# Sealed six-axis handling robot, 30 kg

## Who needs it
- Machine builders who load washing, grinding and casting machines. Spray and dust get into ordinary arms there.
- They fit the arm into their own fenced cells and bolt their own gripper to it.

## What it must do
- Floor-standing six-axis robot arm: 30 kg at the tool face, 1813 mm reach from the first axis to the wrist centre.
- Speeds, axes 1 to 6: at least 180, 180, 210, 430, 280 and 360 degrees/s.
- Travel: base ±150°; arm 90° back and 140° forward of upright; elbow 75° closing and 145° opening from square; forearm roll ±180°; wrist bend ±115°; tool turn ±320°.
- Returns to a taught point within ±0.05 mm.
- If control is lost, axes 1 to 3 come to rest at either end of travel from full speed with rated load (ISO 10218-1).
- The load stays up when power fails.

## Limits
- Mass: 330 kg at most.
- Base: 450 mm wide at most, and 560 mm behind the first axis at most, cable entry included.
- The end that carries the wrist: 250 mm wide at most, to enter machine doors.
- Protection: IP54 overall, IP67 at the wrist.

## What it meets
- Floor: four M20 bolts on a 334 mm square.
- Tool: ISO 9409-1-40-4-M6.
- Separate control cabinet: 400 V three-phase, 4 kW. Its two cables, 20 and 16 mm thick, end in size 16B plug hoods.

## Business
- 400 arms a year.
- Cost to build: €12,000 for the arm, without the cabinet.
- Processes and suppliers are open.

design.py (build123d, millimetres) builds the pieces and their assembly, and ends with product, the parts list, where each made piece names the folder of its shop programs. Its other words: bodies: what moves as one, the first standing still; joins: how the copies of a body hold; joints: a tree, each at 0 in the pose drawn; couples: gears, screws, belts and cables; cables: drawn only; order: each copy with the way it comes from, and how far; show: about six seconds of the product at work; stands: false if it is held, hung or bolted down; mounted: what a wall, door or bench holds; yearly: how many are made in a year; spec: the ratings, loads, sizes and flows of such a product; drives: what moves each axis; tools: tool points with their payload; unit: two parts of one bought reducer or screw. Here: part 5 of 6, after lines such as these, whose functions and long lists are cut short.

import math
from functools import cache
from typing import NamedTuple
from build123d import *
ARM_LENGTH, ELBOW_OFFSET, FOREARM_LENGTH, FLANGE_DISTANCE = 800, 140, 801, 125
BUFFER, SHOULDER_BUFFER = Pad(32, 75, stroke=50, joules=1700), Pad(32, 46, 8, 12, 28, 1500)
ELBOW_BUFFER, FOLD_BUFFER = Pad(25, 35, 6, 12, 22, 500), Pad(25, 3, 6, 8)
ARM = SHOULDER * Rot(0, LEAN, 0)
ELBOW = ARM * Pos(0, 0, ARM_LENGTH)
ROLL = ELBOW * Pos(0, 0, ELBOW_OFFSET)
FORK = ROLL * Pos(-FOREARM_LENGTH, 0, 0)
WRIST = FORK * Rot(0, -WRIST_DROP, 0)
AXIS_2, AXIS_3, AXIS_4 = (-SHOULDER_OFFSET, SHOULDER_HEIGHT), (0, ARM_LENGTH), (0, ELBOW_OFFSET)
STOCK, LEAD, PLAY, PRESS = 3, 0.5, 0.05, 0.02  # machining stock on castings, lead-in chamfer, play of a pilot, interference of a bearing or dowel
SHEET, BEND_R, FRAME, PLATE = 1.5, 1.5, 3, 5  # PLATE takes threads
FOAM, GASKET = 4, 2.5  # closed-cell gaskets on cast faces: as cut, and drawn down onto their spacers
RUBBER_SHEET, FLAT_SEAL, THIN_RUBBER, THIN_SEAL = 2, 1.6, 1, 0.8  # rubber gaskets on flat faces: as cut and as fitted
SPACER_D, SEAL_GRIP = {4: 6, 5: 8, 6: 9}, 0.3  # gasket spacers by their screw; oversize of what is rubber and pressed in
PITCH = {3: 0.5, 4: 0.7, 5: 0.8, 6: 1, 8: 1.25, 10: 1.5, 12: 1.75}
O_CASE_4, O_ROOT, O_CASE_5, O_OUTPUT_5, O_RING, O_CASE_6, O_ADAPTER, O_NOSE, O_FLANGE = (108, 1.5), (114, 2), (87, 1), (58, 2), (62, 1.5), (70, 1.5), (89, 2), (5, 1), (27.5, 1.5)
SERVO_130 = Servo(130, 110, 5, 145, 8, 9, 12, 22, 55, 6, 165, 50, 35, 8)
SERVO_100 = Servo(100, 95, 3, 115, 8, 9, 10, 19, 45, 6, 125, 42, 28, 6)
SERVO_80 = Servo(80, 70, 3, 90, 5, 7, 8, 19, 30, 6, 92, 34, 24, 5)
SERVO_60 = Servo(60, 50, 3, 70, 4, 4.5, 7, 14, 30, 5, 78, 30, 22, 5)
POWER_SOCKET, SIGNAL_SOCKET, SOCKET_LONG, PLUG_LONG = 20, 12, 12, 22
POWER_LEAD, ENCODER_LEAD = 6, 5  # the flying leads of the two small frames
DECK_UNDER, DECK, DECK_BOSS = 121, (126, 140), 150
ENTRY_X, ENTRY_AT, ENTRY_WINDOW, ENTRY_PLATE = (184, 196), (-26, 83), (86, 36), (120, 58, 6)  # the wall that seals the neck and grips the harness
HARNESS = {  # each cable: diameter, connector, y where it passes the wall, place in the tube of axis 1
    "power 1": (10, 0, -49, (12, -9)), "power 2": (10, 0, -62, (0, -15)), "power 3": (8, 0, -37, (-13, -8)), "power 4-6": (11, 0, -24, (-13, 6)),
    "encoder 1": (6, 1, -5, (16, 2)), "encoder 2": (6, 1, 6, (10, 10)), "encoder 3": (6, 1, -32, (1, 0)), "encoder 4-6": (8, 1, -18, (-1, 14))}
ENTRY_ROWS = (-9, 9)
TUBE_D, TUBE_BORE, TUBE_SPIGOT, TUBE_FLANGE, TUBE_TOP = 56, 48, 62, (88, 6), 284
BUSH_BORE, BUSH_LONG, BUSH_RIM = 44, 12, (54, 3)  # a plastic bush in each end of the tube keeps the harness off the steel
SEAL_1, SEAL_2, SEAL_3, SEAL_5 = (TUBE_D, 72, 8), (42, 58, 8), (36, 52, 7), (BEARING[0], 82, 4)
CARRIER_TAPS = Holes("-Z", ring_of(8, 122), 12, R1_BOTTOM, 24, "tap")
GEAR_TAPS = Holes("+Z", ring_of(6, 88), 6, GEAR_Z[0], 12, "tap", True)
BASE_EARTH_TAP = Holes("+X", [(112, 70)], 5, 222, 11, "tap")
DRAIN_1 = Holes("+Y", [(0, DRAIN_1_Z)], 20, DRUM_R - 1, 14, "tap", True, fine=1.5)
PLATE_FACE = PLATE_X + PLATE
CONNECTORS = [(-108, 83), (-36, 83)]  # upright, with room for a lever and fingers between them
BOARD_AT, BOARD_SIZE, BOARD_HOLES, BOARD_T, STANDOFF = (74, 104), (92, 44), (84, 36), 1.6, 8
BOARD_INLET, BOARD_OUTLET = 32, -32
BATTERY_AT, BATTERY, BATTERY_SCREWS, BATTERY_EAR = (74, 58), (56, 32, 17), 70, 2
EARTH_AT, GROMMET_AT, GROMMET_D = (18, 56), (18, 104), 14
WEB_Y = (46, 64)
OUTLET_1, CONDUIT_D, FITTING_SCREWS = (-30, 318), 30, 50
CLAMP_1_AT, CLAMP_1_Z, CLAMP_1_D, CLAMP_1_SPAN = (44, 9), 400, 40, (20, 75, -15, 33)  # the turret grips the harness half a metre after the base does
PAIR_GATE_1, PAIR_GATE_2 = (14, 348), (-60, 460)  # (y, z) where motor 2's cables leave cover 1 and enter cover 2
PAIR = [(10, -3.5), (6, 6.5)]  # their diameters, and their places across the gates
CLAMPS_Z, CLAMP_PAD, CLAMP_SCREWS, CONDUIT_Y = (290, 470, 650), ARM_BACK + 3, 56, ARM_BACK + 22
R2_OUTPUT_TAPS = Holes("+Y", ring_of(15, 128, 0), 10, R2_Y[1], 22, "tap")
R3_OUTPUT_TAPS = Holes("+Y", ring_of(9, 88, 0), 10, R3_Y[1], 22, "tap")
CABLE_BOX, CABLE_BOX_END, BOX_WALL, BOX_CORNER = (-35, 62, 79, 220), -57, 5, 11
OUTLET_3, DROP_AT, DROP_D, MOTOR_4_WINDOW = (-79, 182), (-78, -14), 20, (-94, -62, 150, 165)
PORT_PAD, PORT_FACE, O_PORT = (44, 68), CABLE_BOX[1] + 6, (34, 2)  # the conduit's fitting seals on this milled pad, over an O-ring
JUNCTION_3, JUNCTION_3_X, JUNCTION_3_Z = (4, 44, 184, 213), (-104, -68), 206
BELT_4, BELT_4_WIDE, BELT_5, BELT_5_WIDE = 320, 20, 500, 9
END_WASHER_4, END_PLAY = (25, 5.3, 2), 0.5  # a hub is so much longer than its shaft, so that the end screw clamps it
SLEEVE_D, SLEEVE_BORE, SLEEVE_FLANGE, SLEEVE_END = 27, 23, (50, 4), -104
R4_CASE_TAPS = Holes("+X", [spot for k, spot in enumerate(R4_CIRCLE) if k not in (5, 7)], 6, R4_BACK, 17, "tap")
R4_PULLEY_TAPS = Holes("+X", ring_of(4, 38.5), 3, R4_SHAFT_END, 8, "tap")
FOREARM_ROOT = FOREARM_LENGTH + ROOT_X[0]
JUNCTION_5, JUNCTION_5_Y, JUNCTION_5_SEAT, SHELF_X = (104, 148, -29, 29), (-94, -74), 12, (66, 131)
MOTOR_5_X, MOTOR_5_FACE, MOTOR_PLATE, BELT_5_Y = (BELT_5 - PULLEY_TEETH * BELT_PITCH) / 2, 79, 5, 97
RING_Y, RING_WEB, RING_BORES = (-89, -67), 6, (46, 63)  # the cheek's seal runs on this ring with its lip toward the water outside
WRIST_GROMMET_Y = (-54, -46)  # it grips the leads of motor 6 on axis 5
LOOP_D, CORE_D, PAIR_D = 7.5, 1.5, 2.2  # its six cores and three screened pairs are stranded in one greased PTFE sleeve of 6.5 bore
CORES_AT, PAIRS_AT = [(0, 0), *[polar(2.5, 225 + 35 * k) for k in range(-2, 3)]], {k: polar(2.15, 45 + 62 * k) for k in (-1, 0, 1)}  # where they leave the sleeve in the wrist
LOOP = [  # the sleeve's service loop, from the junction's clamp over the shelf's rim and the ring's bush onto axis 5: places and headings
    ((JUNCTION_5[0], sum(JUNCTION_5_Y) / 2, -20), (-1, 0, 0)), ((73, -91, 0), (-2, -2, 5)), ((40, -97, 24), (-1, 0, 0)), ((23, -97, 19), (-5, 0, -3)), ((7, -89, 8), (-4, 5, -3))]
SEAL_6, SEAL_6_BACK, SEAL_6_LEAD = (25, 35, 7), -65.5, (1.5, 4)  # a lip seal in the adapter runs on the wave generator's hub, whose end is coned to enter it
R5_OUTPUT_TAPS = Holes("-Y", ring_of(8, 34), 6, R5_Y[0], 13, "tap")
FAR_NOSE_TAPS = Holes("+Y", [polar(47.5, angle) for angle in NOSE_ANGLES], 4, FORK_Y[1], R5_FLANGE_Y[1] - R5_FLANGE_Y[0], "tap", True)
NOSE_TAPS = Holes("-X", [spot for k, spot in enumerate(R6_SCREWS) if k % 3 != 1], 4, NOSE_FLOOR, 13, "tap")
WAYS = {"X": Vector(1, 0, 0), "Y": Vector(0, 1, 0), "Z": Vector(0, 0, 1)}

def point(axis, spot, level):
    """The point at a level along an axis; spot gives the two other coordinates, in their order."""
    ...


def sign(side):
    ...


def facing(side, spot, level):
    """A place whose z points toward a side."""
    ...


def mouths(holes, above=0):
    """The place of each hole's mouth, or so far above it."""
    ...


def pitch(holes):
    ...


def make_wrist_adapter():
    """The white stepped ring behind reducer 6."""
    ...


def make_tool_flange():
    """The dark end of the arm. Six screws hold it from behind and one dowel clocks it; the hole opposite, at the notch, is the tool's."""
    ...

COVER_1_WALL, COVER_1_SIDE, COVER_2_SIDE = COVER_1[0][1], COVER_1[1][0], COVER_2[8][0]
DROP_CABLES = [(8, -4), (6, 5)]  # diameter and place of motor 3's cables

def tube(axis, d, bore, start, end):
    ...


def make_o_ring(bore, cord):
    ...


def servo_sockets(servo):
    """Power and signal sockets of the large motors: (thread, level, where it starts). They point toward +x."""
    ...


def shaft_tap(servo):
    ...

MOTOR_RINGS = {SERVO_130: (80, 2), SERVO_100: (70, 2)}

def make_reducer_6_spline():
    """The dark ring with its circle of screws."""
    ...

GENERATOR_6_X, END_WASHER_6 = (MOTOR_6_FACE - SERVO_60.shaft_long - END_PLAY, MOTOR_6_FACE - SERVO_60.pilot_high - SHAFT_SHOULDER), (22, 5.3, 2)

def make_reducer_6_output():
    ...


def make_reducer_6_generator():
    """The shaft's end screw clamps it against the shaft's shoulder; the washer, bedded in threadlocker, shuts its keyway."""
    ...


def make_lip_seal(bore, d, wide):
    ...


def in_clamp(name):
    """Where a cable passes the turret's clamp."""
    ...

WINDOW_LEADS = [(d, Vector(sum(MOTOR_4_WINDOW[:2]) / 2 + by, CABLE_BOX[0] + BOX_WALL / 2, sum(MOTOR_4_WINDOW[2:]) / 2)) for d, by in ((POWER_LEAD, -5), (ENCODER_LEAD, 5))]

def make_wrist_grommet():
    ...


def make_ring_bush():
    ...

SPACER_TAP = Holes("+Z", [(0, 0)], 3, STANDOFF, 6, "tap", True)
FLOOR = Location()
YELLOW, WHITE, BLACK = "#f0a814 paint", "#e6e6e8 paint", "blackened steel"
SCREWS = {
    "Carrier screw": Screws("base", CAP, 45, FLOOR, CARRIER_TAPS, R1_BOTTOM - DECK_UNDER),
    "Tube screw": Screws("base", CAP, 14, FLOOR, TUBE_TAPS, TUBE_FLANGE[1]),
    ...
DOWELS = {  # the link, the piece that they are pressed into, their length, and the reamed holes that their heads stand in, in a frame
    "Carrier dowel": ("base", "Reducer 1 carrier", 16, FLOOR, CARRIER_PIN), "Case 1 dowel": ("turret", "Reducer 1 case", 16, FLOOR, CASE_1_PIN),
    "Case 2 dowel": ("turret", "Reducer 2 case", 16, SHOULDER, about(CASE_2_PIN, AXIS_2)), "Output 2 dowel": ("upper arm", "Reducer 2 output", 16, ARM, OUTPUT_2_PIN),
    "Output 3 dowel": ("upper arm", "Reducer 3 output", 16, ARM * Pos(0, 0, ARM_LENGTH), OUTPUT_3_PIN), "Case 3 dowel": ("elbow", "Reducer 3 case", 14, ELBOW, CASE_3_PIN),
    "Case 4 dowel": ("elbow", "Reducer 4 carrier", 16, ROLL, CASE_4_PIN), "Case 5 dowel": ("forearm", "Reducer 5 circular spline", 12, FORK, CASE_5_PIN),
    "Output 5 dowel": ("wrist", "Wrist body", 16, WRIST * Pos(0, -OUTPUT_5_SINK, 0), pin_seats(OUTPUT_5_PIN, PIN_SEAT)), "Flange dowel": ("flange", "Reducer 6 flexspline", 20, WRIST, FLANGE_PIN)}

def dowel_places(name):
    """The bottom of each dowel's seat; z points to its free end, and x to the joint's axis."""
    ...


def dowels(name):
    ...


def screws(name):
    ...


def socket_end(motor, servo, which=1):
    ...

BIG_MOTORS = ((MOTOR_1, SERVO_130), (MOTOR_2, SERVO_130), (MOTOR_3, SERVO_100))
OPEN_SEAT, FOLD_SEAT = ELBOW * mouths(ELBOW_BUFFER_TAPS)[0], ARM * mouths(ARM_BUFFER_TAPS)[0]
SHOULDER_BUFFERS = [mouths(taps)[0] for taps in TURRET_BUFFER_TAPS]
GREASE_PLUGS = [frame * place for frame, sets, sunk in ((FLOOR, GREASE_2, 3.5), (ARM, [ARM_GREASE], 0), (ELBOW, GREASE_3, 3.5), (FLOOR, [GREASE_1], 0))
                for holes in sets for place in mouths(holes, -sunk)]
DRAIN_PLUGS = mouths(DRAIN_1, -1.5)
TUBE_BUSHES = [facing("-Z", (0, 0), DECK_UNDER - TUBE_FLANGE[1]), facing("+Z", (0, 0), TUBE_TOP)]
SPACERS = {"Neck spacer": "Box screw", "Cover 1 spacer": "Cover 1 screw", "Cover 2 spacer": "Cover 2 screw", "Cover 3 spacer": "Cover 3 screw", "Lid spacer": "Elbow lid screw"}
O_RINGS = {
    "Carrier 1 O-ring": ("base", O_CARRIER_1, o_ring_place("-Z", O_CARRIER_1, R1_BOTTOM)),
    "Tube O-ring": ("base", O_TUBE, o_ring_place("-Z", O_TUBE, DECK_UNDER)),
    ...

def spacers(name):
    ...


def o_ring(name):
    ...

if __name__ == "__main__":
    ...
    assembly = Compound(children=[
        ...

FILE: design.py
        WRIST * facing("-Y", (0, 0), RING_Y[0]) * make_ring_bush(),  # Ring bush-1
        WRIST * make_wrist_grommet(),  # Wrist grommet-1
        WRIST * make_wrist_adapter(),  # Wrist adapter-1
        WRIST * facing("-X", (0, 0), SEAL_6_BACK) * make_lip_seal(*SEAL_6),  # Input 6 seal-1
        WRIST * make_reducer_6_spline(),  # Reducer 6 circular spline-1
        WRIST * make_reducer_6_generator(),  # Reducer 6 wave generator-1
        WRIST * facing("-X", (0, 0), GENERATOR_6_X[0]) * tube("Z", *END_WASHER_6[:2], 0, END_WASHER_6[2]),  # Generator washer-1
        WRIST * make_reducer_6_output(),  # Reducer 6 flexspline-1
        WRIST * make_tool_flange(),  # Tool flange-1
        *dowels("Carrier dowel"),  # Carrier dowel
        *dowels("Case 1 dowel"),  # Case 1 dowel
        *dowels("Case 2 dowel"),  # Case 2 dowel
        *dowels("Output 2 dowel"),  # Output 2 dowel
        *dowels("Output 3 dowel"),  # Output 3 dowel
        *dowels("Case 3 dowel"),  # Case 3 dowel
        *dowels("Case 4 dowel"),  # Case 4 dowel
        *dowels("Case 5 dowel"),  # Case 5 dowel
        *dowels("Output 5 dowel"),  # Output 5 dowel
        *dowels("Flange dowel"),  # Flange dowel
        *[WRIST * place * make_o_ring(*O_NOSE) for place in mouths(NOSE_TAPS, 0.4 * O_NOSE[1])],  # Nose O-ring
        *spacers("Neck spacer"),  # Neck spacer
        *spacers("Cover 1 spacer"),  # Cover 1 spacer
        *spacers("Cover 2 spacer"),  # Cover 2 spacer
        *spacers("Cover 3 spacer"),  # Cover 3 spacer
        *spacers("Lid spacer"),  # Lid spacer
        o_ring("Carrier 1 O-ring"),  # Carrier 1 O-ring-1
        o_ring("Tube O-ring"),  # Tube O-ring-1
        o_ring("Case 1 O-ring"),  # Case 1 O-ring-1
        o_ring("Motor 1 O-ring"),  # Motor 1 O-ring-1
        o_ring("Motor 2 O-ring"),  # Motor 2 O-ring-1
        o_ring("Case 2 O-ring"),  # Case 2 O-ring-1
        o_ring("Output 2 O-ring"),  # Output 2 O-ring-1
        o_ring("Output 3 O-ring"),  # Output 3 O-ring-1
        o_ring("Case 3 O-ring"),  # Case 3 O-ring-1
        o_ring("Motor 3 O-ring"),  # Motor 3 O-ring-1
        o_ring("Case 4 O-ring"),  # Case 4 O-ring-1
        o_ring("Port O-ring"),  # Port O-ring-1
        o_ring("Output 4 O-ring"),  # Output 4 O-ring-1
        o_ring("Root O-ring"),  # Root O-ring-1
        o_ring("Output 5 O-ring"),  # Output 5 O-ring-1
        o_ring("Journal O-ring"),  # Journal O-ring-1
        o_ring("Case 5 O-ring"),  # Case 5 O-ring-1
        o_ring("Case 6 O-ring"),  # Case 6 O-ring-1
        o_ring("Adapter O-ring"),  # Adapter O-ring-1
        o_ring("Flange O-ring"),  # Flange O-ring-1
        *screws("Carrier screw"),  # Carrier screw
        *screws("Tube screw"),  # Tube screw
        *screws("Box screw"),  # Box screw
        *screws("Entry screw"),  # Entry screw
        *screws("Base earth screw"),  # Base earth screw
        *screws("Connector screw"),  # Connector screw
        *screws("Board screw"),  # Board screw
        *screws("Battery screw"),  # Battery screw
        *screws("Earth screw"),  # Earth screw
        *screws("Box lid screw"),  # Box lid screw
        *screws("Frame screw"),  # Frame screw
        *screws("Stop cover screw"),  # Stop cover screw
        *screws("Case 1 screw"),  # Case 1 screw
        *screws("Bracket screw"),  # Bracket screw
        *screws("Peg screw"),  # Peg screw
        *screws("Gear screw"),  # Gear screw
        *screws("Pinion screw"),  # Pinion screw
        *screws("Motor 1 screw"),  # Motor 1 screw
        *screws("Motor 2 screw"),  # Motor 2 screw
        *screws("Case 2 screw"),  # Case 2 screw
        *screws("Input 2 screw"),  # Input 2 screw
        *screws("Cover 1 screw"),  # Cover 1 screw
        *screws("Cover 2 screw"),  # Cover 2 screw
        *screws("Pointer screw"),  # Pointer screw
        *screws("Fitting 1 screw"),  # Fitting 1 screw
        *screws("Output 2 screw"),  # Output 2 screw
        *screws("Output 3 screw"),  # Output 3 screw
        *screws("Clamp screw"),  # Clamp screw
        *screws("Case 3 screw"),  # Case 3 screw
        *screws("Motor 3 screw"),  # Motor 3 screw
        *screws("Input 3 screw"),  # Input 3 screw
        *screws("Case 4 screw"),  # Case 4 screw
        *screws("Pulley screw"),  # Pulley screw
        *screws("Roll screw"),  # Roll screw
        *screws("Jack screw"),  # Jack screw
        *screws("Elbow junction screw"),  # Elbow junction screw
        *screws("Motor 4 screw"),  # Motor 4 screw

        *screws("Cover 3 screw"),  # Cover 3 screw
        *screws("Cover 4 screw"),  # Cover 4 screw
        *screws("Skirt 4 screw"),  # Skirt 4 screw
        *screws("Elbow lid screw"),  # Elbow lid screw
        *screws("Fitting 3 screw"),  # Fitting 3 screw
        *screws("Elbow mark screw"),  # Elbow mark screw
        *screws("Root mark screw"),  # Root mark screw
        *screws("Root screw"),  # Root screw
        *screws("Sleeve screw"),  # Sleeve screw
        *screws("Case 5 screw"),  # Case 5 screw
        *screws("Motor 5 screw"),  # Motor 5 screw
        *screws("Plate screw"),  # Plate screw
        *screws("Block screw"),  # Block screw
        *screws("Tension screw"),  # Tension screw
        *screws("Motor set screw"),  # Motor set screw
        *screws("Reducer set screw"),  # Reducer set screw
        *screws("Fork junction screw"),  # Fork junction screw
        *screws("Cable cover screw"),  # Cable cover screw
        *screws("Belt cover screw"),  # Belt cover screw
        *screws("Near cheek screw"),  # Near cheek screw
        *screws("Far cheek screw"),  # Far cheek screw
        *screws("Output 5 screw"),  # Output 5 screw
        *screws("Ring screw"),  # Ring screw
        *screws("Motor 6 screw"),  # Motor 6 screw
        *screws("Case 6 screw"),  # Case 6 screw
        *screws("Nose screw"),  # Nose screw
        *screws("Generator screw"),  # Generator screw
        *screws("Flange screw"),  # Flange screw
    ])


# ---------------------------------------------------------------- the product
WITH_SCREWS = {"Motor 4 washer": "Motor 4 screw", "Nose O-ring": "Nose screw", **SPACERS}


def spot(frame, *xyz):
    return [round(v, 3) for v in (frame * Pos(*xyz)).position]


def heading(frame, *xyz):
    return [round(v, 6) for v in ((frame * Pos(*xyz)).position - frame.position).normalized()]


def toward(frame, side):
    return heading(frame, *WAYS[side[1]] * sign(side))


def copies(name, *numbers):
    """The copies of these numbers; or all of a set of screws or dowels, or of what goes with one."""
    holes = numbers or (DOWELS[name][-1] if name in DOWELS else SCREWS[WITH_SCREWS.get(name, name)].taps).spots
    return [f"{name}-{n}" for n in numbers or range(1, len(holes) + 1)]


def one(*names):
    return [f"{name}-1" for name in names]


def threads(*sets):
    return [{"male": False, "d": holes.d, "pitch": pitch(holes), "from": spot(place, 0, 0, 0), "to": spot(place, 0, 0, -holes.depth)} for holes in sets for place in mouths(holes)]


def thread(male, d, fine, start, end):
    return [{"male": male, "d": d, "pitch": fine, "from": list(start), "to": list(end)}]


def socket_thread(servo, which):
    d, level, start = servo_sockets(servo)[which]
    return thread(True, d, 1, (start + SOCKET_LONG, 0, level), (start + 2, 0, level)) if servo in MOTOR_RINGS else []


IRON, ALLOY, STEEL, SHEET_STEEL, BAR, GEAR_STEEL, RUBBER = "ductile iron", "aluminium A356", "mild steel S235", "steel DC01", "aluminium 6061-T6", "case-hardening steel 16MnCr5", "rubber NBR"
COVERS = {
    "Cover 1": ("foot", "front", "back", "top", "corner"), "Cover 2": ("foot", "front", "back", "end"),
    "Cover 3": ("foot", "body", "bay", "bay end", "riser", "end"), "Cover 4": ("side", "hood", "skirt", "inner"), "Box": ("front", "floor", "hood", "back")}
MADE = {
    "Base": (IRON, YELLOW), "Turret": (IRON, YELLOW), "Upper arm": (IRON, YELLOW), "Elbow housing": (ALLOY, YELLOW), "Forearm": (ALLOY, WHITE), "Wrist body": (ALLOY, WHITE),
    "Cable cover": (ALLOY, WHITE), "Belt cover": (ALLOY, WHITE), "Root ring": (BAR, WHITE), "Wrist adapter": (BAR, WHITE),
    "Tool flange": ("alloy steel 42CrMo4", BLACK), "Stop peg": ("alloy steel 42CrMo4", BLACK), "Cable tube": ("steel C45", BLACK), "Hollow ring": ("steel C45", BLACK),
    "Stop slide": ("alloy steel 42CrMo4", BLACK), "Stop cover": ("steel C45", BLACK),
    "Centre gear": (GEAR_STEEL, "steel"), "Pinion": (GEAR_STEEL, "steel"), "Cable sleeve": ("acetal (POM)", "white plastic"),
    **{name: (BAR, "aluminium") for name in ("Hollow pulley", "Roll pulley", "Wrist pulley")},
    **{name: (STEEL, "zinc steel") for name in ("Motor plate", "Tension block", "Connector plate")},
    **{f"{cover} {name}": (SHEET_STEEL, YELLOW) for cover, names in COVERS.items() for name in names},
    "Box back": (STEEL, YELLOW), "Box lid": (SHEET_STEEL, YELLOW), "Elbow lid": (SHEET_STEEL, YELLOW),
    "Harness bracket": (SHEET_STEEL, "zinc steel"), "Hollow rim": (SHEET_STEEL, "zinc steel"), "Zero pointer": (SHEET_STEEL, BLACK), "Zero plate": ("stainless steel 304", "stainless steel"),
    **{f"{name} gasket": (RUBBER, "black rubber") for name in ("Plate", "Box", "Fork", "Belt")},
    **{f"{name} gasket": ("foam", "black rubber") for name in ("Neck", "Cover 1", "Cover 2", "Cover 3", "Elbow")},  # closed-cell NBR sponge
    "Battery board": ("FR4", "green"),
}
# The motors are sealed and have no fans: their losses, 150 W at most and 15 W in the wrist, go through their flanges into the castings.
MOTORS = {  # name: frame, what is ordered, grams of stator, rotor, brake and encoder
    "Large motor": (SERVO_130, "AC servo motor 130 frame 400 V 3 kW 14.3 N m to 4500 rpm, IP65, with shaft seal, 24 V brake and absolute encoder", (7800, 2900, 1900, 400)),
    "Elbow motor": (SERVO_100, "AC servo motor 100 frame 400 V 2 kW 6.4 N m to 4500 rpm, IP65, with 24 V brake and absolute encoder", (4200, 1500, 1050, 250)),
    "Roll motor": (SERVO_80, "AC servo motor 80 frame 400 V 750 W 2.4 N m to 4500 rpm, IP65, with 24 V brake, absolute encoder and separate power and encoder leads", (1850, 650, 550, 150)),
    "Wrist motor": (SERVO_60, "AC servo motor 60 frame 400 V 400 W 1.27 N m to 4500 rpm, IP65, with shaft seal, 24 V brake, absolute encoder and loose torsion-rated leads in two sleeves", (950, 330, 320, 100)),
}
MOTOR_PARTS = ("stator", "rotor", "brake", "encoder")
REDUCERS = {  # number: what is ordered, and each part's grams and tapped holes
    1: ("hollow cycloidal reducer size 120C, ratio 36.75, with main bearings for 3920 N m of tilt", {"case": (9200,), "carrier": (10300, CARRIER_TAPS), "sun": (1000, GEAR_TAPS)}),
    2: ("cycloidal reducer size 160N, ratio 125.21, with main bearings", {"case": (9800,), "output": (11700, R2_OUTPUT_TAPS), "input gear": (600,)}),
    3: ("cycloidal reducer size 170, ratio 105, 495 N m, with main bearings", {"case": (3900,), "output": (4500, R3_OUTPUT_TAPS), "input gear": (300,)}),
    4: ("sealed hollow cycloidal reducer size 140, ratio 49 (50 at the case), 180 N m, with main bearings for 880 N m of tilt",
        {"carrier": (2200, R4_CASE_TAPS), "case": (2500,), "input shaft": (500, R4_PULLEY_TAPS)}),
    5: ("strain wave reducer size 25, ratio 80, with crossed-roller bearing", {"circular spline": (850, FAR_NOSE_TAPS), "flexspline": (500, R5_OUTPUT_TAPS), "wave generator": (250,)}),
    6: ("strain wave reducer size 20, ratio 50, with crossed-roller bearing", {"circular spline": (600,), "flexspline": (300,), "wave generator": (100,)}),
}


def bought(name, material, finish, grams, *taps):
    return {"bought": name, "material": material, "finish": finish, "grams": grams, **({"threads": list(taps)} if taps else {})}


def motor_threads(servo, part):
    return {"stator": socket_thread(servo, 0), "rotor": threads(shaft_tap(servo)), "brake": [], "encoder": socket_thread(servo, 1)}[part]


def lip_seal(size, grams):
    return bought("radial shaft seal {}x{}x{} NBR".format(*size), RUBBER, "black rubber", grams)


def end_washer(size, grams):
    return bought("shaft end washer {1}x{0}x{2}".format(*size), "steel", "zinc steel", grams)


def buffer(pad, grams):
    size, stud = f"{pad.d}x{pad.high}", thread(True, pad.thread, PITCH[pad.thread], (0, 0, 0), (0, 0, -pad.stud)) if pad.stud else []
    if not pad.stroke:
        return bought(f"polyurethane buffer {size}, 95 Shore A, with M{pad.thread} stud", "TPE", "#f0a814 plastic", grams, *stud)
    ends = f"M{pad.thread} stud" if stud else "flat caps"
    return bought(f"single-use crash damper (buffer) {size}, {pad.joules} J over {pad.stroke} mm at {pad.joules / pad.stroke:.0f} kN, with {ends}", "steel", YELLOW, grams, *stud)


PIECES = {
    **{name: {"folder": name.lower().replace(" ", "_"), "material": material, "finish": finish} for name, (material, finish) in MADE.items()},
    **{f"{name} {part}": bought(order, "steel", "steel" if part == "rotor" else "black paint", grams, *motor_threads(servo, part))
       for name, (servo, order, masses) in MOTORS.items() for part, grams in zip(MOTOR_PARTS, masses)},
    **{f"Reducer {n} {part}": bought(order, "steel", BLACK if n == 6 else "steel", grams, *threads(*taps)) for n, (order, parts) in REDUCERS.items() for part, (grams, *taps) in parts.items()},
    **{name: {"bought": f"{of.standard} M{of.taps.d}x{of.long}", **({"finish": of.finish} if of.finish else {})} for name, of in SCREWS.items()},
    **{name: {"bought": "ORING {}x{}".format(*size), "material": RUBBER} for name, (_, size, _) in O_RINGS.items()},
    **{f"Bearing {ring} ring": bought("deep-groove ball bearing 6814-2RS 70x90x10", "steel", "steel", 67) for ring in ("inner", "outer")},
    "Tube seal": lip_seal(SEAL_1, 20), "Input 2 seal": lip_seal(SEAL_2, 15), "Input 3 seal": lip_seal(SEAL_3, 12), "Cheek seal": lip_seal(SEAL_5, 9), "Input 6 seal": lip_seal(SEAL_6, 6),
    "Roll belt": bought(f"toothed belt HTD {BELT_4}-5M-{BELT_4_WIDE}", "rubber CR", "black rubber", 25),
    "Wrist belt": bought(f"toothed belt HTD {BELT_5}-5M-{BELT_5_WIDE}", "rubber CR", "black rubber", 17),
    "Buffer": buffer(BUFFER, 120), "Shoulder buffer": buffer(SHOULDER_BUFFER, 105), "Elbow buffer": buffer(ELBOW_BUFFER, 45), "Fold buffer": buffer(FOLD_BUFFER, 4),
    "Grease plug": bought("hexagon socket pipe plug DIN 906 M10x1", "steel", YELLOW, 3, *thread(True, 10, 1, (0, 0, 0), (0, 0, -8))),
    "Drain plug": bought("hexagon socket pipe plug DIN 906 M20x1.5", "steel", YELLOW, 18, *thread(True, DRAIN_1.d, DRAIN_1.fine, (0, 0, 0), (0, 0, -10))),
    "Core plug": bought("cup plug DIN 443 52", "steel", YELLOW, 40),
    "Power plug": bought("keyed angled motor plug M20, 6 poles, 630 V 30 A", "zinc", "nickel", 60, *thread(False, POWER_SOCKET, 1, (0, 0, -8), (0, 0, 0))),
    "Encoder plug": bought("keyed angled signal plug M12, 8 poles", "zinc", "nickel", 25, *thread(False, SIGNAL_SOCKET, 1, (0, 0, -8), (0, 0, 0))),
    "Power connector": bought("heavy-duty connector size 16B, bulkhead housing with lever, modules of 9 poles 690 V 40 A, 12 poles 500 V 10 A and 12 poles 24 V, with earth", "aluminium", "grey paint", 290),
    "Signal connector": bought("heavy-duty connector size 16B, bulkhead housing with lever, coded, screened modules of 6 x 8 poles 50 V", "aluminium", "grey paint", 290),
    "Elbow junction": bought("modular cable junction 40x29x36, IP54, with cable clamps: keyed power module 630 V 8 A, 16 poles, and screened signal module, 18 poles", "PA6", "black plastic", 60),
    "Fork junction": bought("flat modular cable junction 58x44x20 with cable clamps: keyed power modules 630 V 5 A, 2 x 6 poles, and screened signal modules, 2 x 6 poles", "PA6", "black plastic", 55),
    "Split frame": bought("split cable entry frame 140x74 with seal, IP54, inserts for cables 20 and 16", "PA6", "black plastic", 120),
    "Harness clamp": bought("slit clamping grommet 40 for a 3 mm wall, NBR, pierced for 8 cables", RUBBER, "black rubber", 18),
    "Tube bush": bought("edge bush 48x44x12 with rounded rim", "PA6", "black plastic", 6),
    "Ring bush": bought("edge bush 63x59x10 with rounded rim", "PA6", "black plastic", 6),
    "Connector gasket": bought("flange gasket for a size 16B housing, NBR 1 mm", RUBBER, "black rubber", 2),
    "Entry plate": bought("cable entry plate size 16B, IP65, membrane with strain relief, pierced for 8 cables", "TPE", "black rubber", 45),
    "Cover 1 grommet": bought("slide-in grommet 38 for a 1.5 mm wall, NBR, slit, pierced for conduit 30", RUBBER, "black rubber", 8),
    "Cover 3 grommet": bought("slide-in grommet 18 for a 1.5 mm wall, NBR, slit, pierced for 2 cables", RUBBER, "black rubber", 4),
    "Drop grommet": bought("push-in grommet 20, NBR, slit, pierced for 2 cables", RUBBER, "black rubber", 2),
    "Window grommet": bought("oblong push-in grommet 32x15, NBR, slit, pierced for 2 cables", RUBBER, "black rubber", 4),
    "Side grommet": bought("slide-in grommet 22x74 for a 1.5 mm wall, NBR, slit, pierced for 2 cables", RUBBER, "black rubber", 8),
    "Cover 2 grommet": bought("slide-in grommet 22x42 for a 1.5 mm wall, NBR, slit, pierced for 2 cables", RUBBER, "black rubber", 5),
    "Wrist grommet": bought("push-in clamping grommet 46, NBR, slit, pierced for a sleeve of 7.5", RUBBER, "black rubber", 15),
    **{name: bought("spacer ring {1}x{0:g}x{2}".format(d + 0.3, SPACER_D[d], GASKET), "steel", "zinc steel", round(d / 10 - 0.1, 1)) for name, of in SPACERS.items() for d in [SCREWS[of].taps.d]},
    "Motor 4 washer": {"bought": "ISO7089 M5"}, "Generator washer": end_washer(END_WASHER_6, 6), "Roll washer": end_washer(END_WASHER_4, 7),
    "Nose O-ring": {"bought": "ORING {}x{}".format(*O_NOSE), "material": RUBBER},
    "Conduit fitting": bought("flanged swivel fitting for conduit 30, IP65, with conduit seal and flat sealing face", "aluminium", "black paint", 50),
    "Conduit clamp": bought("conduit support 30", "PA6", "black plastic", 30),
    "Plate grommet": bought("grommet 14x6 for a 5 mm wall", RUBBER, "black rubber", 2),
    "Board spacer": bought("hexagon spacer M3x8, male-female", "brass", "nickel", 2, *threads(SPACER_TAP), *thread(True, 3, PITCH[3], (0, 0, 0), (0, 0, -6))),
    "Battery": bought("lithium thionyl chloride battery pack 3.6 V 5.2 Ah in a case with two ears, with lead and plug", "PVC", "blue plastic", 40),
    "Earth washer": {"bought": "ISO7089 M5"}, "Pinion washer": bought("shaft end washer 8.4x30x2.5", "steel", "zinc steel", 13),
    **{name: bought(f"diamond locating pin, shank {pins.d} m6, head {pins.d - PLAY} g6, {long} long, hardened", "steel", "bright steel", round(0.005 * pins.d ** 2 * long, 1))
       for name, (_, _, long, _, pins) in DOWELS.items()},
}


def cover(name):
    return one(*[f"{name} {part}" for part in COVERS[name]])


def motor(name, n=1, parts=MOTOR_PARTS):
    return [f"{name} {part}-{n}" for part in parts]


def reducer(n, parts=3):
    """Its parts; the third is left out where it goes in on its motor's shaft."""
    return one(*[f"Reducer {n} {part}" for part in REDUCERS[n][1]][:parts])


STILL = ("stator", "brake", "encoder")
BODIES = {
    "base": one("Base"),
    "turret": [*one("Turret", "Reducer 1 case", "Bearing outer ring", "Tube seal", "Stop peg", "Zero pointer", "Conduit fitting", "Cover 1 gasket", "Cover 2 gasket", "Input 2 seal", "Reducer 2 case"),
               *motor("Large motor", 1, STILL), *motor("Large motor", 2, STILL), *cover("Cover 1"), *cover("Cover 2"),
               *copies("Power plug", 1, 2), *copies("Encoder plug", 1, 2), *copies("Shoulder buffer", 1, 2), *copies("Grease plug", 1, 2, 7),
               *one("Cover 1 grommet", "Side grommet", "Cover 2 grommet", "Harness bracket", "Harness clamp")],
    "centre gear": one("Reducer 1 sun", "Centre gear", "Bearing inner ring"),
    "rotor 1": one("Large motor rotor", "Pinion", "Pinion washer"),
    "rotor 2": ["Large motor rotor-2", "Reducer 2 input gear-1"],
    "upper arm": [*one("Upper arm", "Reducer 2 output", "Reducer 3 output"), *copies("Core plug", 1, 2), *copies("Conduit clamp", 1, 2, 3), "Fold buffer-1", *copies("Grease plug", 3, 4)],
    "elbow": [*one("Elbow housing", "Input 3 seal", "Reducer 3 case", "Reducer 4 carrier", "Roll belt", "Elbow gasket", "Elbow lid", "Cover 3 gasket", "Zero plate", "Elbow junction", "Elbow buffer"),
              *motor("Elbow motor", 1, STILL), *motor("Roll motor", 1, STILL), *cover("Cover 3"), *cover("Cover 4"),
              "Conduit fitting-2", "Power plug-3", "Encoder plug-3", *copies("Grease plug", 5, 6), *one("Cover 3 grommet", "Drop grommet", "Window grommet")],
    "rotor 3": one("Elbow motor rotor", "Reducer 3 input gear"),
    "generator 4": [*one("Reducer 4 input shaft", "Hollow pulley"), *copies("Hollow rim", 1, 2)],
    "rotor 4": one("Roll motor rotor", "Roll pulley", "Roll washer"),
    "forearm": [*one("Forearm", "Reducer 4 case", "Root ring", "Cable sleeve", "Reducer 5 circular spline", "Motor plate", "Tension block", "Wrist belt", "Cheek seal", "Cable cover", "Belt cover"),
                *motor("Wrist motor", 1, STILL), *one("Fork gasket", "Belt gasket"), "Zero plate-2", "Bearing outer ring-2", "Fork junction-1"],
    "generator 5": ["Reducer 5 wave generator-1", "Wrist pulley-2"],
    "rotor 5": one("Wrist motor rotor", "Wrist pulley"),
    "wrist": [*one("Wrist body", "Reducer 5 flexspline", "Hollow ring", "Ring bush", "Wrist grommet", "Wrist adapter", "Input 6 seal", "Reducer 6 circular spline"),
              *motor("Wrist motor", 2, STILL), "Bearing inner ring-2"],
    "rotor 6": ["Wrist motor rotor-2", *one("Reducer 6 wave generator", "Generator washer")],
    "flange": one("Tool flange", "Reducer 6 flexspline"),
}
for body, held in BODIES.items():
    held += [copy for name in (*SCREWS, *WITH_SCREWS) if SCREWS[WITH_SCREWS.get(name, name)].body == body for copy in copies(name)]
    held += [copy for name, (on, *_) in DOWELS.items() if on == body for copy in copies(name)]
    held += one(*[name for name, (on, *_) in O_RINGS.items() if on == body])

WELDS = {
    "Cover 1": ("foot front", "foot back", "front back", "top front", "top back", "corner front"), "Cover 2": ("foot front", "foot back", "front back", "end front", "end back"),
    "Cover 3": ("foot body", "foot bay", "body bay", "bay bay_end", "bay_end riser", "riser end", "end body"), "Cover 4": ("side hood", "side skirt", "inner hood", "inner skirt"),
    "Box": ("front hood", "front floor", "floor hood", "back hood", "back floor")}


def hinge(name, on, moves, frame, side, at=(0, 0, 0), **more):
    return {"name": name, "type": "hinge", "on": on, "moves": moves, "at": spot(frame, *at), "axis": toward(frame, side), **more}


def put(names, frame=FLOOR, side=None, travel=60):
    return {"put": names, **({"from": toward(frame, side), "travel": travel} if side else {})}


def driven(*names, travel=0):
    """A step for each set of screws, along their axes."""
    return [put(copies(name), SCREWS[name].places()[0], "+Z", travel or SCREWS[name].long + 5) for name in names]


def laid(*names, how="opened"):
    return {"put": one(*names), "in_place": how}


def seated(name, numbers, places):
    return [put(copies(name, n), places[n - 1], "+Z", 20) for n in numbers]


def aside(name, steps, frame, side, travel):
    return [{"group": name, "steps": steps}, put(["@" + name], frame, side, travel)]


def along(name, travel=20):
    """A step for what goes with a set of screws, along their axes."""
    return put(copies(name), SCREWS[WITH_SCREWS[name]].places()[0], "+Z", travel)


def pinned(*names):
    """A step for each set of dowels, along their axes."""
    return [put(copies(name), dowel_places(name)[0], "+Z", 25) for name in names]


def welded(name, *ways):
    first, *rest = cover(name)
    return [put([first]), *[put([copy], frame, side, 30) for copy, (frame, side) in zip(rest, ways)]]


POWER_PLUGS, ENCODER_PLUGS = ([socket_end(*place, which) for place in BIG_MOTORS] for which in (0, 1))

BUILD_TURRET = [
    put(one("Turret")), put(one("Tube seal"), FLOOR, "-Z", 90),
    *aside("reducer 1", [put(reducer(1)), put(one("Centre gear"), FLOOR, "+Z"), *driven("Gear screw"), put(one("Bearing outer ring", "Bearing inner ring"), FLOOR, "+Z"),
                         *pinned("Case 1 dowel", "Carrier dowel"), put(one("Case 1 O-ring"), FLOOR, "+Z"), put(one("Carrier 1 O-ring"), FLOOR, "-Z")], FLOOR, "-Z", 90),
    *driven("Case 1 screw"), put(one("Stop peg"), FLOOR, "-Z"), *driven("Peg screw"), *seated("Shoulder buffer", (1, 2), SHOULDER_BUFFERS), *seated("Grease plug", (1, 2, 7), GREASE_PLUGS)]
BUILD_DRIVE_6 = [
    put(one("Wrist adapter")), put(one("Input 6 seal"), WRIST, "-X", 30), put(motor("Wrist motor", 2), WRIST, "+X"), *driven("Motor 6 screw"),
    put(one("Reducer 6 wave generator"), WRIST, "-X"), put(one("Generator washer"), WRIST, "-X"), *driven("Generator screw"),
    *aside("reducer 6", [put(reducer(6, 2)), *pinned("Flange dowel"), *aside("flange", [put(one("Tool flange")), laid("Flange O-ring")], WRIST, "-X", 30), *driven("Flange screw"),
                         put(one("Case 6 O-ring"), WRIST, "+X")], WRIST, "-X", 60), *driven("Case 6 screw"),
    laid("Adapter O-ring"), put(copies("Nose O-ring"), WRIST, "+X", 20)]
BUILD_DRIVE_5 = [put(motor("Wrist motor")), put(one("Motor plate"), FORK, "+Y"), *driven("Motor 5 screw"), put(one("Wrist pulley"), FORK, "+Y"), *driven("Motor set screw")]
BUILD_FOREARM = [
    put(one("Forearm")), put(one("Cheek seal"), FORK, "-Y"), put(["Bearing outer ring-2", "Bearing inner ring-2"], FORK, "-Y"),
    *aside("wrist body", [put(one("Wrist body")), *pinned("Output 5 dowel"), put(one("Journal O-ring"), FORK, "-Y")], WRIST, "-X", 200),
    *aside("reducer 5", [put(reducer(5)), *pinned("Case 5 dowel"), put(one("Case 5 O-ring"), FORK, "-Y"), put(one("Output 5 O-ring"), FORK, "-Y")], FORK, "+Y", 70),
    *driven("Case 5 screw", "Output 5 screw"), *aside("drive 6", BUILD_DRIVE_6, WRIST, "-X", 170), *driven("Nose screw"),
    put(one("Wrist grommet"), FORK, "-Y"), put(one("Hollow ring"), FORK, "-Y"), *driven("Ring screw"), put(one("Ring bush"), FORK, "-Y"),
    *aside("tensioner", [put(one("Tension block")), *driven("Tension screw")], FORK, "+Y", 40), *driven("Block screw"),
    *aside("drive 5", BUILD_DRIVE_5, FORK, "+Y", 170), *driven("Plate screw"), put(["Wrist pulley-2"], FORK, "+Y"), *driven("Reducer set screw"), laid("Wrist belt", how="wound"),
    put(one("Fork junction"), FORK, "-Y"), *driven("Fork junction screw"),
    *aside("root", [put(one("Root ring")), put(one("Cable sleeve"), ROLL, "-X", 140), *driven("Sleeve screw"), put(["Zero plate-2"], ROLL, "-Y"), *driven("Root mark screw"),
                    put(one("Root O-ring"), ROLL, "-X")], ROLL, "+X", 30),
    *aside("reducer 4", [put(reducer(4)), *pinned("Case 4 dowel"), put(one("Output 4 O-ring"), ROLL, "-X")], ROLL, "+X", 120), *driven("Root screw"), put(one("Case 4 O-ring"), ROLL, "+X")]
BUILD_ELBOW = [
    put(one("Elbow housing")), put(one("Input 3 seal"), ELBOW, "+Y"), *seated("Grease plug", (5, 6), GREASE_PLUGS), *seated("Elbow buffer", (1,), [OPEN_SEAT]),
    *aside("reducer 3", [put(reducer(3, 2)), *pinned("Case 3 dowel", "Output 3 dowel"), put(one("Case 3 O-ring"), ELBOW, "-Y", 70), put(one("Output 3 O-ring"), ELBOW, "+Y")], ELBOW, "+Y", 70),
    *driven("Case 3 screw"),
    *aside("motor 3", [put(motor("Elbow motor")), put(one("Motor 3 O-ring"), ELBOW, "+Y"), put(one("Reducer 3 input gear"), ELBOW, "+Y"), *driven("Input 3 screw")], ELBOW, "-Y", 100),
    *driven("Motor 3 screw"), *aside("forearm", BUILD_FOREARM, ROLL, "-X", 120), *driven("Case 4 screw", travel=110),
    # The belt is fed in through motor 4's empty bore and over the hollow pulley; the motor, held 3 mm toward axis 4, then enters the slack loop, and the jack screw tightens it
    *aside("hollow pulley", [put(one("Hollow pulley")), put(["Hollow rim-2"], ROLL, "-X", 20)], ROLL, "+X", 90), laid("Roll belt", how="threaded"), put(one("Hollow rim"), ROLL, "+X", 90), *driven("Pulley screw"),
    *aside("drive 4", [put(motor("Roll motor")), put(one("Roll pulley"), ROLL, "-X"), put(one("Roll washer"), ROLL, "-X"), *driven("Roll screw")], ROLL, "+X", 90),
    along("Motor 4 washer"), *driven("Motor 4 screw", "Jack screw"), put(one("Elbow junction"), ELBOW, "+X"), *driven("Elbow junction screw"), put(one("Zero plate"), ROLL, "-Y"), *driven("Elbow mark screw")]
BUILD_PLATE = [
    put(one("Connector plate")), put(copies("Connector gasket", 1, 2), FLOOR, "+X"), put(one("Power connector", "Signal connector"), FLOOR, "+X"), *driven("Connector screw"),
    put(one("Plate grommet"), FLOOR, "+X"), put(copies("Board spacer", 1, 2, 3, 4), FLOOR, "+X"),
    put(one("Battery board"), FLOOR, "+X"), *driven("Board screw"), put(one("Battery"), FLOOR, "+X"), *driven("Battery screw"),
    put(one("Earth washer"), FLOOR, "+X"), *driven("Earth screw")]
# The harness is threaded with bare contacts and plugged in before the covers go on; each cover slides over it at an open gate. The steps leave it out
ORDER = [
    put(one("Base")), put(one("Stop slide"), FLOOR, "+Z"), put(one("Buffer"), FLOOR, "+Z"), put(one("Stop cover"), FLOOR, "+Z"), *driven("Stop cover screw"),
    *seated("Drain plug", (1,), DRAIN_PLUGS), *aside("turret", BUILD_TURRET, FLOOR, "+Z", 80), *driven("Carrier screw"),
    put(one("Tube O-ring"), FLOOR, "-Z"), *aside("tube", [put(one("Cable tube")), *seated("Tube bush", (1, 2), TUBE_BUSHES)], FLOOR, "-Z", 300), *driven("Tube screw"),
    *aside("drive 1", [put(motor("Large motor")), put(one("Motor 1 O-ring"), FLOOR, "-Z"), put(one("Pinion"), FLOOR, "-Z"), put(one("Pinion washer"), FLOOR, "-Z"), *driven("Pinion screw")], FLOOR, "+Z", 120),
    *driven("Motor 1 screw"), put(one("Input 2 seal"), FLOOR, "+Y", 90),
    *aside("reducer 2", [put(reducer(2, 2)), *pinned("Case 2 dowel", "Output 2 dowel"), put(one("Case 2 O-ring"), FLOOR, "-Y", 90), put(one("Output 2 O-ring"), FLOOR, "+Y")], FLOOR, "+Y", 100),
    *driven("Case 2 screw"),
    *aside("motor 2", [put(motor("Large motor", 2)), put(one("Motor 2 O-ring"), FLOOR, "+Y"), put(one("Reducer 2 input gear"), FLOOR, "+Y"), *driven("Input 2 screw")], FLOOR, "-Y", 140),
    *driven("Motor 2 screw"), put(one("Harness bracket"), FLOOR, "+Z"), *driven("Bracket screw"), put(one("Harness clamp"), FLOOR, "+Z", 30),
    *aside("upper arm", [put(one("Upper arm")), put(copies("Core plug", 1, 2), ARM, "-Y"), *seated("Fold buffer", (1,), [FOLD_SEAT]),
                         *seated("Grease plug", (3, 4), GREASE_PLUGS)], FLOOR, "+Y", 60),
    *driven("Output 2 screw"), put(one("Zero pointer"), FLOOR, "+Z"), *driven("Pointer screw"), *aside("elbow", BUILD_ELBOW, FLOOR, "-Y", 70), *driven("Output 3 screw"),
    put(one("Conduit fitting"), FLOOR, "+Y"), put(one("Port O-ring"), FLOOR, "+Y"), put(["Conduit fitting-2"], FLOOR, "+Y"), put(copies("Conduit clamp", 1, 2, 3), FLOOR, "+Y"),
    *driven("Fitting 1 screw", "Fitting 3 screw", "Clamp screw"),
    *seated("Power plug", (1, 2, 3), POWER_PLUGS), *seated("Encoder plug", (1, 2, 3), ENCODER_PLUGS),
    put(one("Entry plate"), FLOOR, "+X", 110), *driven("Entry screw"), put(["Earth washer-2"], FLOOR, "+X"), *driven("Base earth screw"),
    put(one("Window grommet"), ELBOW, "+Y", 20), put(one("Drop grommet"), ELBOW, "-Z", 20),
    put(one("Neck gasket"), FLOOR, "+X"), along("Neck spacer"), *aside("plate", BUILD_PLATE, FLOOR, "+X", 40), put(one("Plate gasket"), FLOOR, "+X"),
    *aside("box", welded("Box", (FLOOR, "-Z"), (FLOOR, "+Z"), (FLOOR, "+X")), FLOOR, "+X", 60), *driven("Box screw"), put(one("Box gasket"), FLOOR, "+X"),
    put(one("Box lid"), FLOOR, "+X", 30), *driven("Box lid screw"), put(one("Split frame"), FLOOR, "+X", 30), *driven("Frame screw"),
    put(one("Cover 1 gasket"), FLOOR, "+Z", 280), along("Cover 1 spacer", 280), put(one("Cover 1 grommet"), FLOOR, "+Z"), put(one("Side grommet"), FLOOR, "+Z"),
    *aside("cover 1", welded("Cover 1", *[(FLOOR, "+Z")] * 3, (FLOOR, "-Z")), FLOOR, "+Z", 280), *driven("Cover 1 screw", travel=280),
    put(one("Cover 2 gasket"), FLOOR, "-Y", 300), along("Cover 2 spacer"), put(one("Cover 2 grommet"), FLOOR, "-Y", 20),
    *aside("cover 2", welded("Cover 2", *[(FLOOR, "-Y")] * 3), FLOOR, "-Y", 300), *driven("Cover 2 screw"),
    put(one("Elbow gasket"), ELBOW, "+Z", 150), along("Lid spacer"), put(one("Elbow lid"), ELBOW, "+Z", 150), *driven("Elbow lid screw"),
    put(one("Cover 3 gasket"), ELBOW, "-Y", 220), along("Cover 3 spacer"), put(one("Cover 3 grommet"), ELBOW, "-Y"),
    *aside("cover 3", welded("Cover 3", *[(ELBOW, "-Y")] * 5), ELBOW, "-Y", 220), *driven("Cover 3 screw"),
    *aside("cover 4", welded("Cover 4", *[(ELBOW, "+Y")] * 3), ELBOW, "+X", 200), *driven("Cover 4 screw", "Skirt 4 screw"),
    put(one("Belt gasket"), FORK, "+Y"), put(one("Belt cover"), FORK, "+Y"), put(one("Fork gasket"), FORK, "-Y"), put(one("Cable cover"), FORK, "-Y"),
    *driven("Belt cover screw", "Far cheek screw", "Cable cover screw", "Near cheek screw")]

FRAMES = {"base": FLOOR, "turret": FLOOR, "upper arm": ARM, "elbow": ELBOW, "forearm": FORK, "wrist": WRIST}


def cable(d, *stops, finish="black rubber"):
    """Stops are (link, point, heading) in that link's own frame."""
    return {"d": d, "finish": finish, "through": [[link, spot(FRAMES[link], *at), heading(FRAMES[link], *way)] for link, at, way in stops]}


CONNECTOR_BACK = PLATE_FACE + THIN_SEAL - 18
UP, DOWN, AHEAD, BEHIND, NEAR, FAR = (0, 0, 1), (0, 0, -1), (-1, 0, 0), (1, 0, 0), (0, -1, 0), (0, 1, 0)


def riser(name):
    """From a base connector, through the entry plate, under the deck and up the tube of axis 1 to the turret's clamp.
    Only the plate and the clamp grip it: it twists over the 0.5 m between them, and the stops in the tube only guide it. The thin cables pass over the thick ones."""
    _, row, entry, (x, y) = HARNESS[name]
    level, bend, (at, high) = ENTRY_AT[1] + ENTRY_ROWS[row], (70, 36)[row], CONNECTORS[row]
    pole = (CONNECTOR_BACK, at + 6, high + 16 * (list(HARNESS).index(name) % 4 - 1.5))
    return [("base", pole, AHEAD), ("base", (ENTRY_X[1] + ENTRY_PLATE[2] + 2, entry, level), AHEAD), ("base", (ENTRY_X[0] - 2, entry, level), AHEAD),
            ("base", (bend + x, y, DECK_UNDER - 12 - bend + x), AHEAD), ("base", (x, y, DECK_UNDER - 10), UP), ("turret", (x, y, TUBE_TOP + BUSH_RIM[1]), UP),
            *[("turret", (*in_clamp(name), CLAMP_1_Z + by), UP) for by in (-FRAME - 8, 8)]]


def looped(name, x, y):
    """Over the top from the clamp, and down again at (x, y)."""
    u, v = HARNESS[name][3]
    return [("turret", (4, CLAMP_1_AT[1] + 6 + 0.7 * v, CLAMP_1_Z + 70 + 0.9 * u), AHEAD), ("turret", (x, y, CLAMP_1_Z), DOWN)]


def harness(name, *stops):
    return cable(HARNESS[name][0], *riser(name), *stops)

def conduit(u=0, v=0):
    """Out of the turret, under the shoulder, along the arm and into the elbow's box; u and v place a cable in the conduit."""
    (x, z), (x3, z3) = OUTLET_1, OUTLET_3
    return [("turret", (x + u, WEB_Y[1] + 8, z + v), FAR), ("turret", (x + u, WEB_Y[1] + 26, z + v), FAR), ("turret", (-118, 190 + u, z + v), AHEAD), ("turret", (-226 + v, 196 + u, 426), UP),
            *[("upper arm", (v, CONDUIT_Y + u, level), UP) for level in CLAMPS_Z], ("elbow", (v - 40, 250 + u, 48), (-2, -0.6, 4)),
            ("elbow", (x3 + 2 + v, 230 + 0.9 * u, 134 + 0.45 * u), (-1, -2, 4)), ("elbow", (x3 + v, 135, z3 + u), NEAR), ("elbow", (x3 + v, PORT_FACE + 8, z3 + u), NEAR)]


def to_elbow(name, u, v):
    x, z = OUTLET_1[0] + u, OUTLET_1[1] + v
    return [*looped(name, x, v - 6), ("turret", (x, v - 6, OUTLET_1[1] + 36), DOWN), ("turret", (x, COVER_1_WALL - 5, z), FAR), *conduit(u, v),
            ("elbow", (OUTLET_3[0] + v, CABLE_BOX[1] - BOX_WALL, OUTLET_3[1] + u), NEAR)]


def to_motor_2(name, which):
    """Out through a gate of cover 1, up between the two covers and in through the gate of cover 2."""
    by = PAIR[which][1]
    y, z, middle = PAIR_GATE_1[0] + by, PAIR_GATE_2[1] + by, COVER_1_SIDE - 6.5
    gate = Vector(AXIS_2[0] + COVER_2_SIDE - SHEET / 2, PAIR_GATE_2[0], z)
    return [*looped(name, -34, y), ("turret", (COVER_1_SIDE + 3, y, PAIR_GATE_1[1]), AHEAD), ("turret", (-90, y - 2, PAIR_GATE_1[1] + 28), UP), ("turret", (middle, y - 12, 418), (0, -1, 4)),
            ("turret", (middle, -34, z), NEAR), *[("turret", tuple(gate + Vector(-1, -1, 0) * past), (-1, -1, 0)) for past in (-6, 5)]]


def to_motor_3(which):
    y = DROP_AT[1] + DROP_CABLES[which][1]
    return [("elbow", (-66, y + 26, 158 - 6 * which), (0, -1, -1)), *[("elbow", (DROP_AT[0], y, level), DOWN) for level in (110, 38)]]


def to_fork(d, by):
    """From the elbow's junction, through the sleeve of axis 4 and down the forearm to the fork's junction. It twists over the 0.65 m between their clamps."""
    return cable(d, ("elbow", (-76, 14 + by, JUNCTION_3[2]), DOWN), ("elbow", (SLEEVE_END + 2, by, ELBOW_OFFSET), AHEAD), ("forearm", (FOREARM_ROOT - 10, by, 0), AHEAD), ("forearm", (290, by, 0), AHEAD),
                 ("forearm", (226, -30, 2 * by), (-1, -1, 0)), ("forearm", (192, -66, 2 * by), (-1, -1, 0)), ("forearm", (JUNCTION_5[1], sum(JUNCTION_5_Y) / 2, 2 * by), AHEAD))


def motor_4_lead(which, *stops):
    d, at = WINDOW_LEADS[which]
    return cable(d, ("elbow", (at.X - 12, JUNCTION_3[0], 192), NEAR), ("elbow", (at.X - 14, -14, 174), (0, -1, -3)), *[("elbow", tuple(at + Vector(1, -1, 0) * by), (1, -1, 0)) for by in (-6, 4)], *stops)


def motor_5_lead(d, z):
    return cable(d, ("forearm", (JUNCTION_5[1], sum(JUNCTION_5_Y) / 2, z), BEHIND), ("forearm", (MOTOR_5_X, -60, z), FAR), ("forearm", (MOTOR_5_X, MOTOR_5_FACE - SERVO_60.stator - SERVO_60.brake, z), FAR))


def motor_6_loop():
    """The sleeve with all nine leads lies in a slack loop under the cable cover and enters the wrist's grommet on axis 5 itself, so its path is the same at every angle.
    Clamp and grommet are closed on it with the wrist straight, in the middle of the range: it twists by 130 degrees each way over 0.16 m, and the lay evens out the leads' lengths."""
    return cable(LOOP_D, *[("forearm", *stop) for stop in LOOP], *[("wrist", (0, y, 0), FAR) for y in WRIST_GROMMET_Y])


def motor_6_lead(d, at, *stops):
    """A lead's end, which stands still in the wrist behind the grommet."""
    return cable(d, ("wrist", tuple(point("Y", at, WRIST_GROMMET_Y[1])), FAR), *stops)


def motor_6_core(at):
    """A phase, the earth or a brake core, to the stator's side."""
    return motor_6_lead(CORE_D, at, ("wrist", tuple(point("Y", at, -SERVO_60.frame / 2)), FAR))


def motor_6_pair(k):
    """A screened pair, along a corner of the motor to its encoder."""
    z, by = 2.7 * k, 1.9 * k
    return motor_6_lead(PAIR_D, PAIRS_AT[k], ("wrist", (11 - z / 2, -34, 11 + z), (3, 1, 3)), *[("wrist", (x, -24.5 + by, 23.5 + by), BEHIND) for x in (32, 52)], ("wrist", (66, -14 + by, 14 + by), (1, 1, -1)))


def into_plug(link, plug, way, back, out=7):
    """The cable's end on an angled plug, which it reaches along way."""
    at = (FRAMES[link].inverse() * plug * Pos(0, 0, out)).position - Vector(way).normalized() * back
    return (link, tuple(at), way)


def on_plate(at, height, way):
    return ("base", (PLATE_FACE + height, *at), way)


# Supply: the cabinet (3 x 380 to 440 V, 4 kVA) holds a driver for each axis, the brake outputs and the stop buttons, which cut the drivers and let the brakes close.
# The arm works in a fenced cell, whose gate switch is in the same two-channel stop circuit.
# Rail 1, drivers 1 to 6, 0 to 400 V, rated and peak: 9 and 28 A (motors 1, 2; 1.5 mm2), 6 and 18 A (motor 3; 1 mm2), 2.3 and 7 A (motor 4; 0.5 mm2), 1.3 and 4 A (motors 5, 6; 0.34 mm2).
# Rail 2, brake outputs 1 to 6, 24 V: 0.9, 0.9, 0.7, 0.4, 0.3 and 0.3 A, a pair beside each motor's phases.
# Rail 3, encoder inputs 1 to 6, 5 V: 0.15 A each.
# The power connector feeds the four power cables and so all six motors and brakes. The signal connector feeds only the encoder cables, each encoder by three screened pairs.
# The elbow's junction parts motor 4's leads from the forearm's two cables, and the fork's junction parts those of motors 5 and 6; power and signal have modules of their own.
# Rail 4, the battery, 3.6 V: 0.4 mA through the board's fuse and diode to the six encoders' backup pairs behind the signal connector.
# Earth: from the power connector to a screw on the plate and one on the base, and by a core in each motor's cable to its frame and so to its link.
CABLES = [
    cable(CONDUIT_D, ("turret", (OUTLET_1[0], COVER_1_WALL - SHEET - 1.5, OUTLET_1[1]), FAR), *conduit()),  # a hollow corrugated conduit
    harness("power 1", into_plug("turret", POWER_PLUGS[0], AHEAD, 13)),
    harness("encoder 1", ("turret", (56, 0, 470), UP), into_plug("turret", ENCODER_PLUGS[0], AHEAD, 9)),
    harness("power 2", *to_motor_2("power 2", 0), ("turret", (-100, -110, 466), (0, -4, 1)), into_plug("turret", POWER_PLUGS[1], (-1, -4, 2), 13)),
    harness("encoder 2", *to_motor_2("encoder 2", 1), ("turret", (-92, -100, 478), NEAR), ("turret", (-94, -200, 476), NEAR), into_plug("turret", ENCODER_PLUGS[1], (-2, -2, 1), 9)),
    harness("power 3", *to_elbow("power 3", -6, -4), *to_motor_3(0), into_plug("elbow", POWER_PLUGS[2], NEAR, 13)),
    harness("encoder 3", *to_elbow("encoder 3", -7, 5), *to_motor_3(1), ("elbow", (-72, -50, -8), (0, -3, -1)), ("elbow", (-68, -104, -20), NEAR), into_plug("elbow", ENCODER_PLUGS[2], (1, -3, 1), 9)),
    *[harness(name, *to_elbow(name, 6, v), ("elbow", (OUTLET_3[0] + v - 1, JUNCTION_3[1], OUTLET_3[1] + 9), NEAR)) for name, v in (("power 4-6", -5), ("encoder 4-6", 6))],
    motor_4_lead(0, ("elbow", (-45, -48, 160), BEHIND), ("elbow", (-12, -49, 156), BEHIND)),
    motor_4_lead(1, ("elbow", (-45, -43, 153), BEHIND), ("elbow", (20, -43, 153), BEHIND), ("elbow", (38, -59, 144), (1, -1, -1))),
    to_fork(8, 4.5), to_fork(6, -4.5), motor_5_lead(POWER_LEAD, 24), motor_5_lead(ENCODER_LEAD, -24),
    motor_6_loop(), *map(motor_6_core, CORES_AT), *map(motor_6_pair, PAIRS_AT),
    *[cable(1.5, on_plate((BATTERY_AT[0] + 20 + y, BATTERY_AT[1] + BATTERY[1] / 2), 10, UP), on_plate((BOARD_AT[0] + 28 + y, BOARD_AT[1] - 16), 26, UP),
            on_plate((BOARD_AT[0] + BOARD_INLET + y, BOARD_AT[1]), STANDOFF + BOARD_T, AHEAD), finish=colour) for y, colour in ((0, "red plastic"), (2.5, "black plastic"))],
    cable(5, on_plate((BOARD_AT[0] + BOARD_OUTLET, BOARD_AT[1]), STANDOFF + BOARD_T, BEHIND), on_plate(GROMMET_AT, 16, AHEAD), on_plate(GROMMET_AT, -18, AHEAD),
          ("base", (CONNECTOR_BACK, CONNECTORS[1][0] + 10, CONNECTORS[1][1] + 34), BEHIND)),
    cable(4, on_plate((EARTH_AT[0] - 5, EARTH_AT[1]), 3, NEAR), on_plate((-6, EARTH_AT[1]), 44, BEHIND), on_plate((-60, 36), 50, NEAR),
          on_plate((CONNECTORS[0][0] + 20, 42), 12, NEAR), finish="green plastic"),
    cable(4, ("base", (CONNECTOR_BACK, CONNECTORS[0][0], CONNECTORS[0][1] - 35), AHEAD), ("base", (BASE_EARTH_TAP.top + 3, BASE_EARTH_TAP.spots[0][0] - 5, BASE_EARTH_TAP.spots[0][1]), FAR), finish="green plastic"),
]

product = {
    "name": "Protected six-axis handling arm, 30 kg, 1813 mm",
    "yearly": 400,
    "pieces": PIECES,
    "bodies": BODIES,
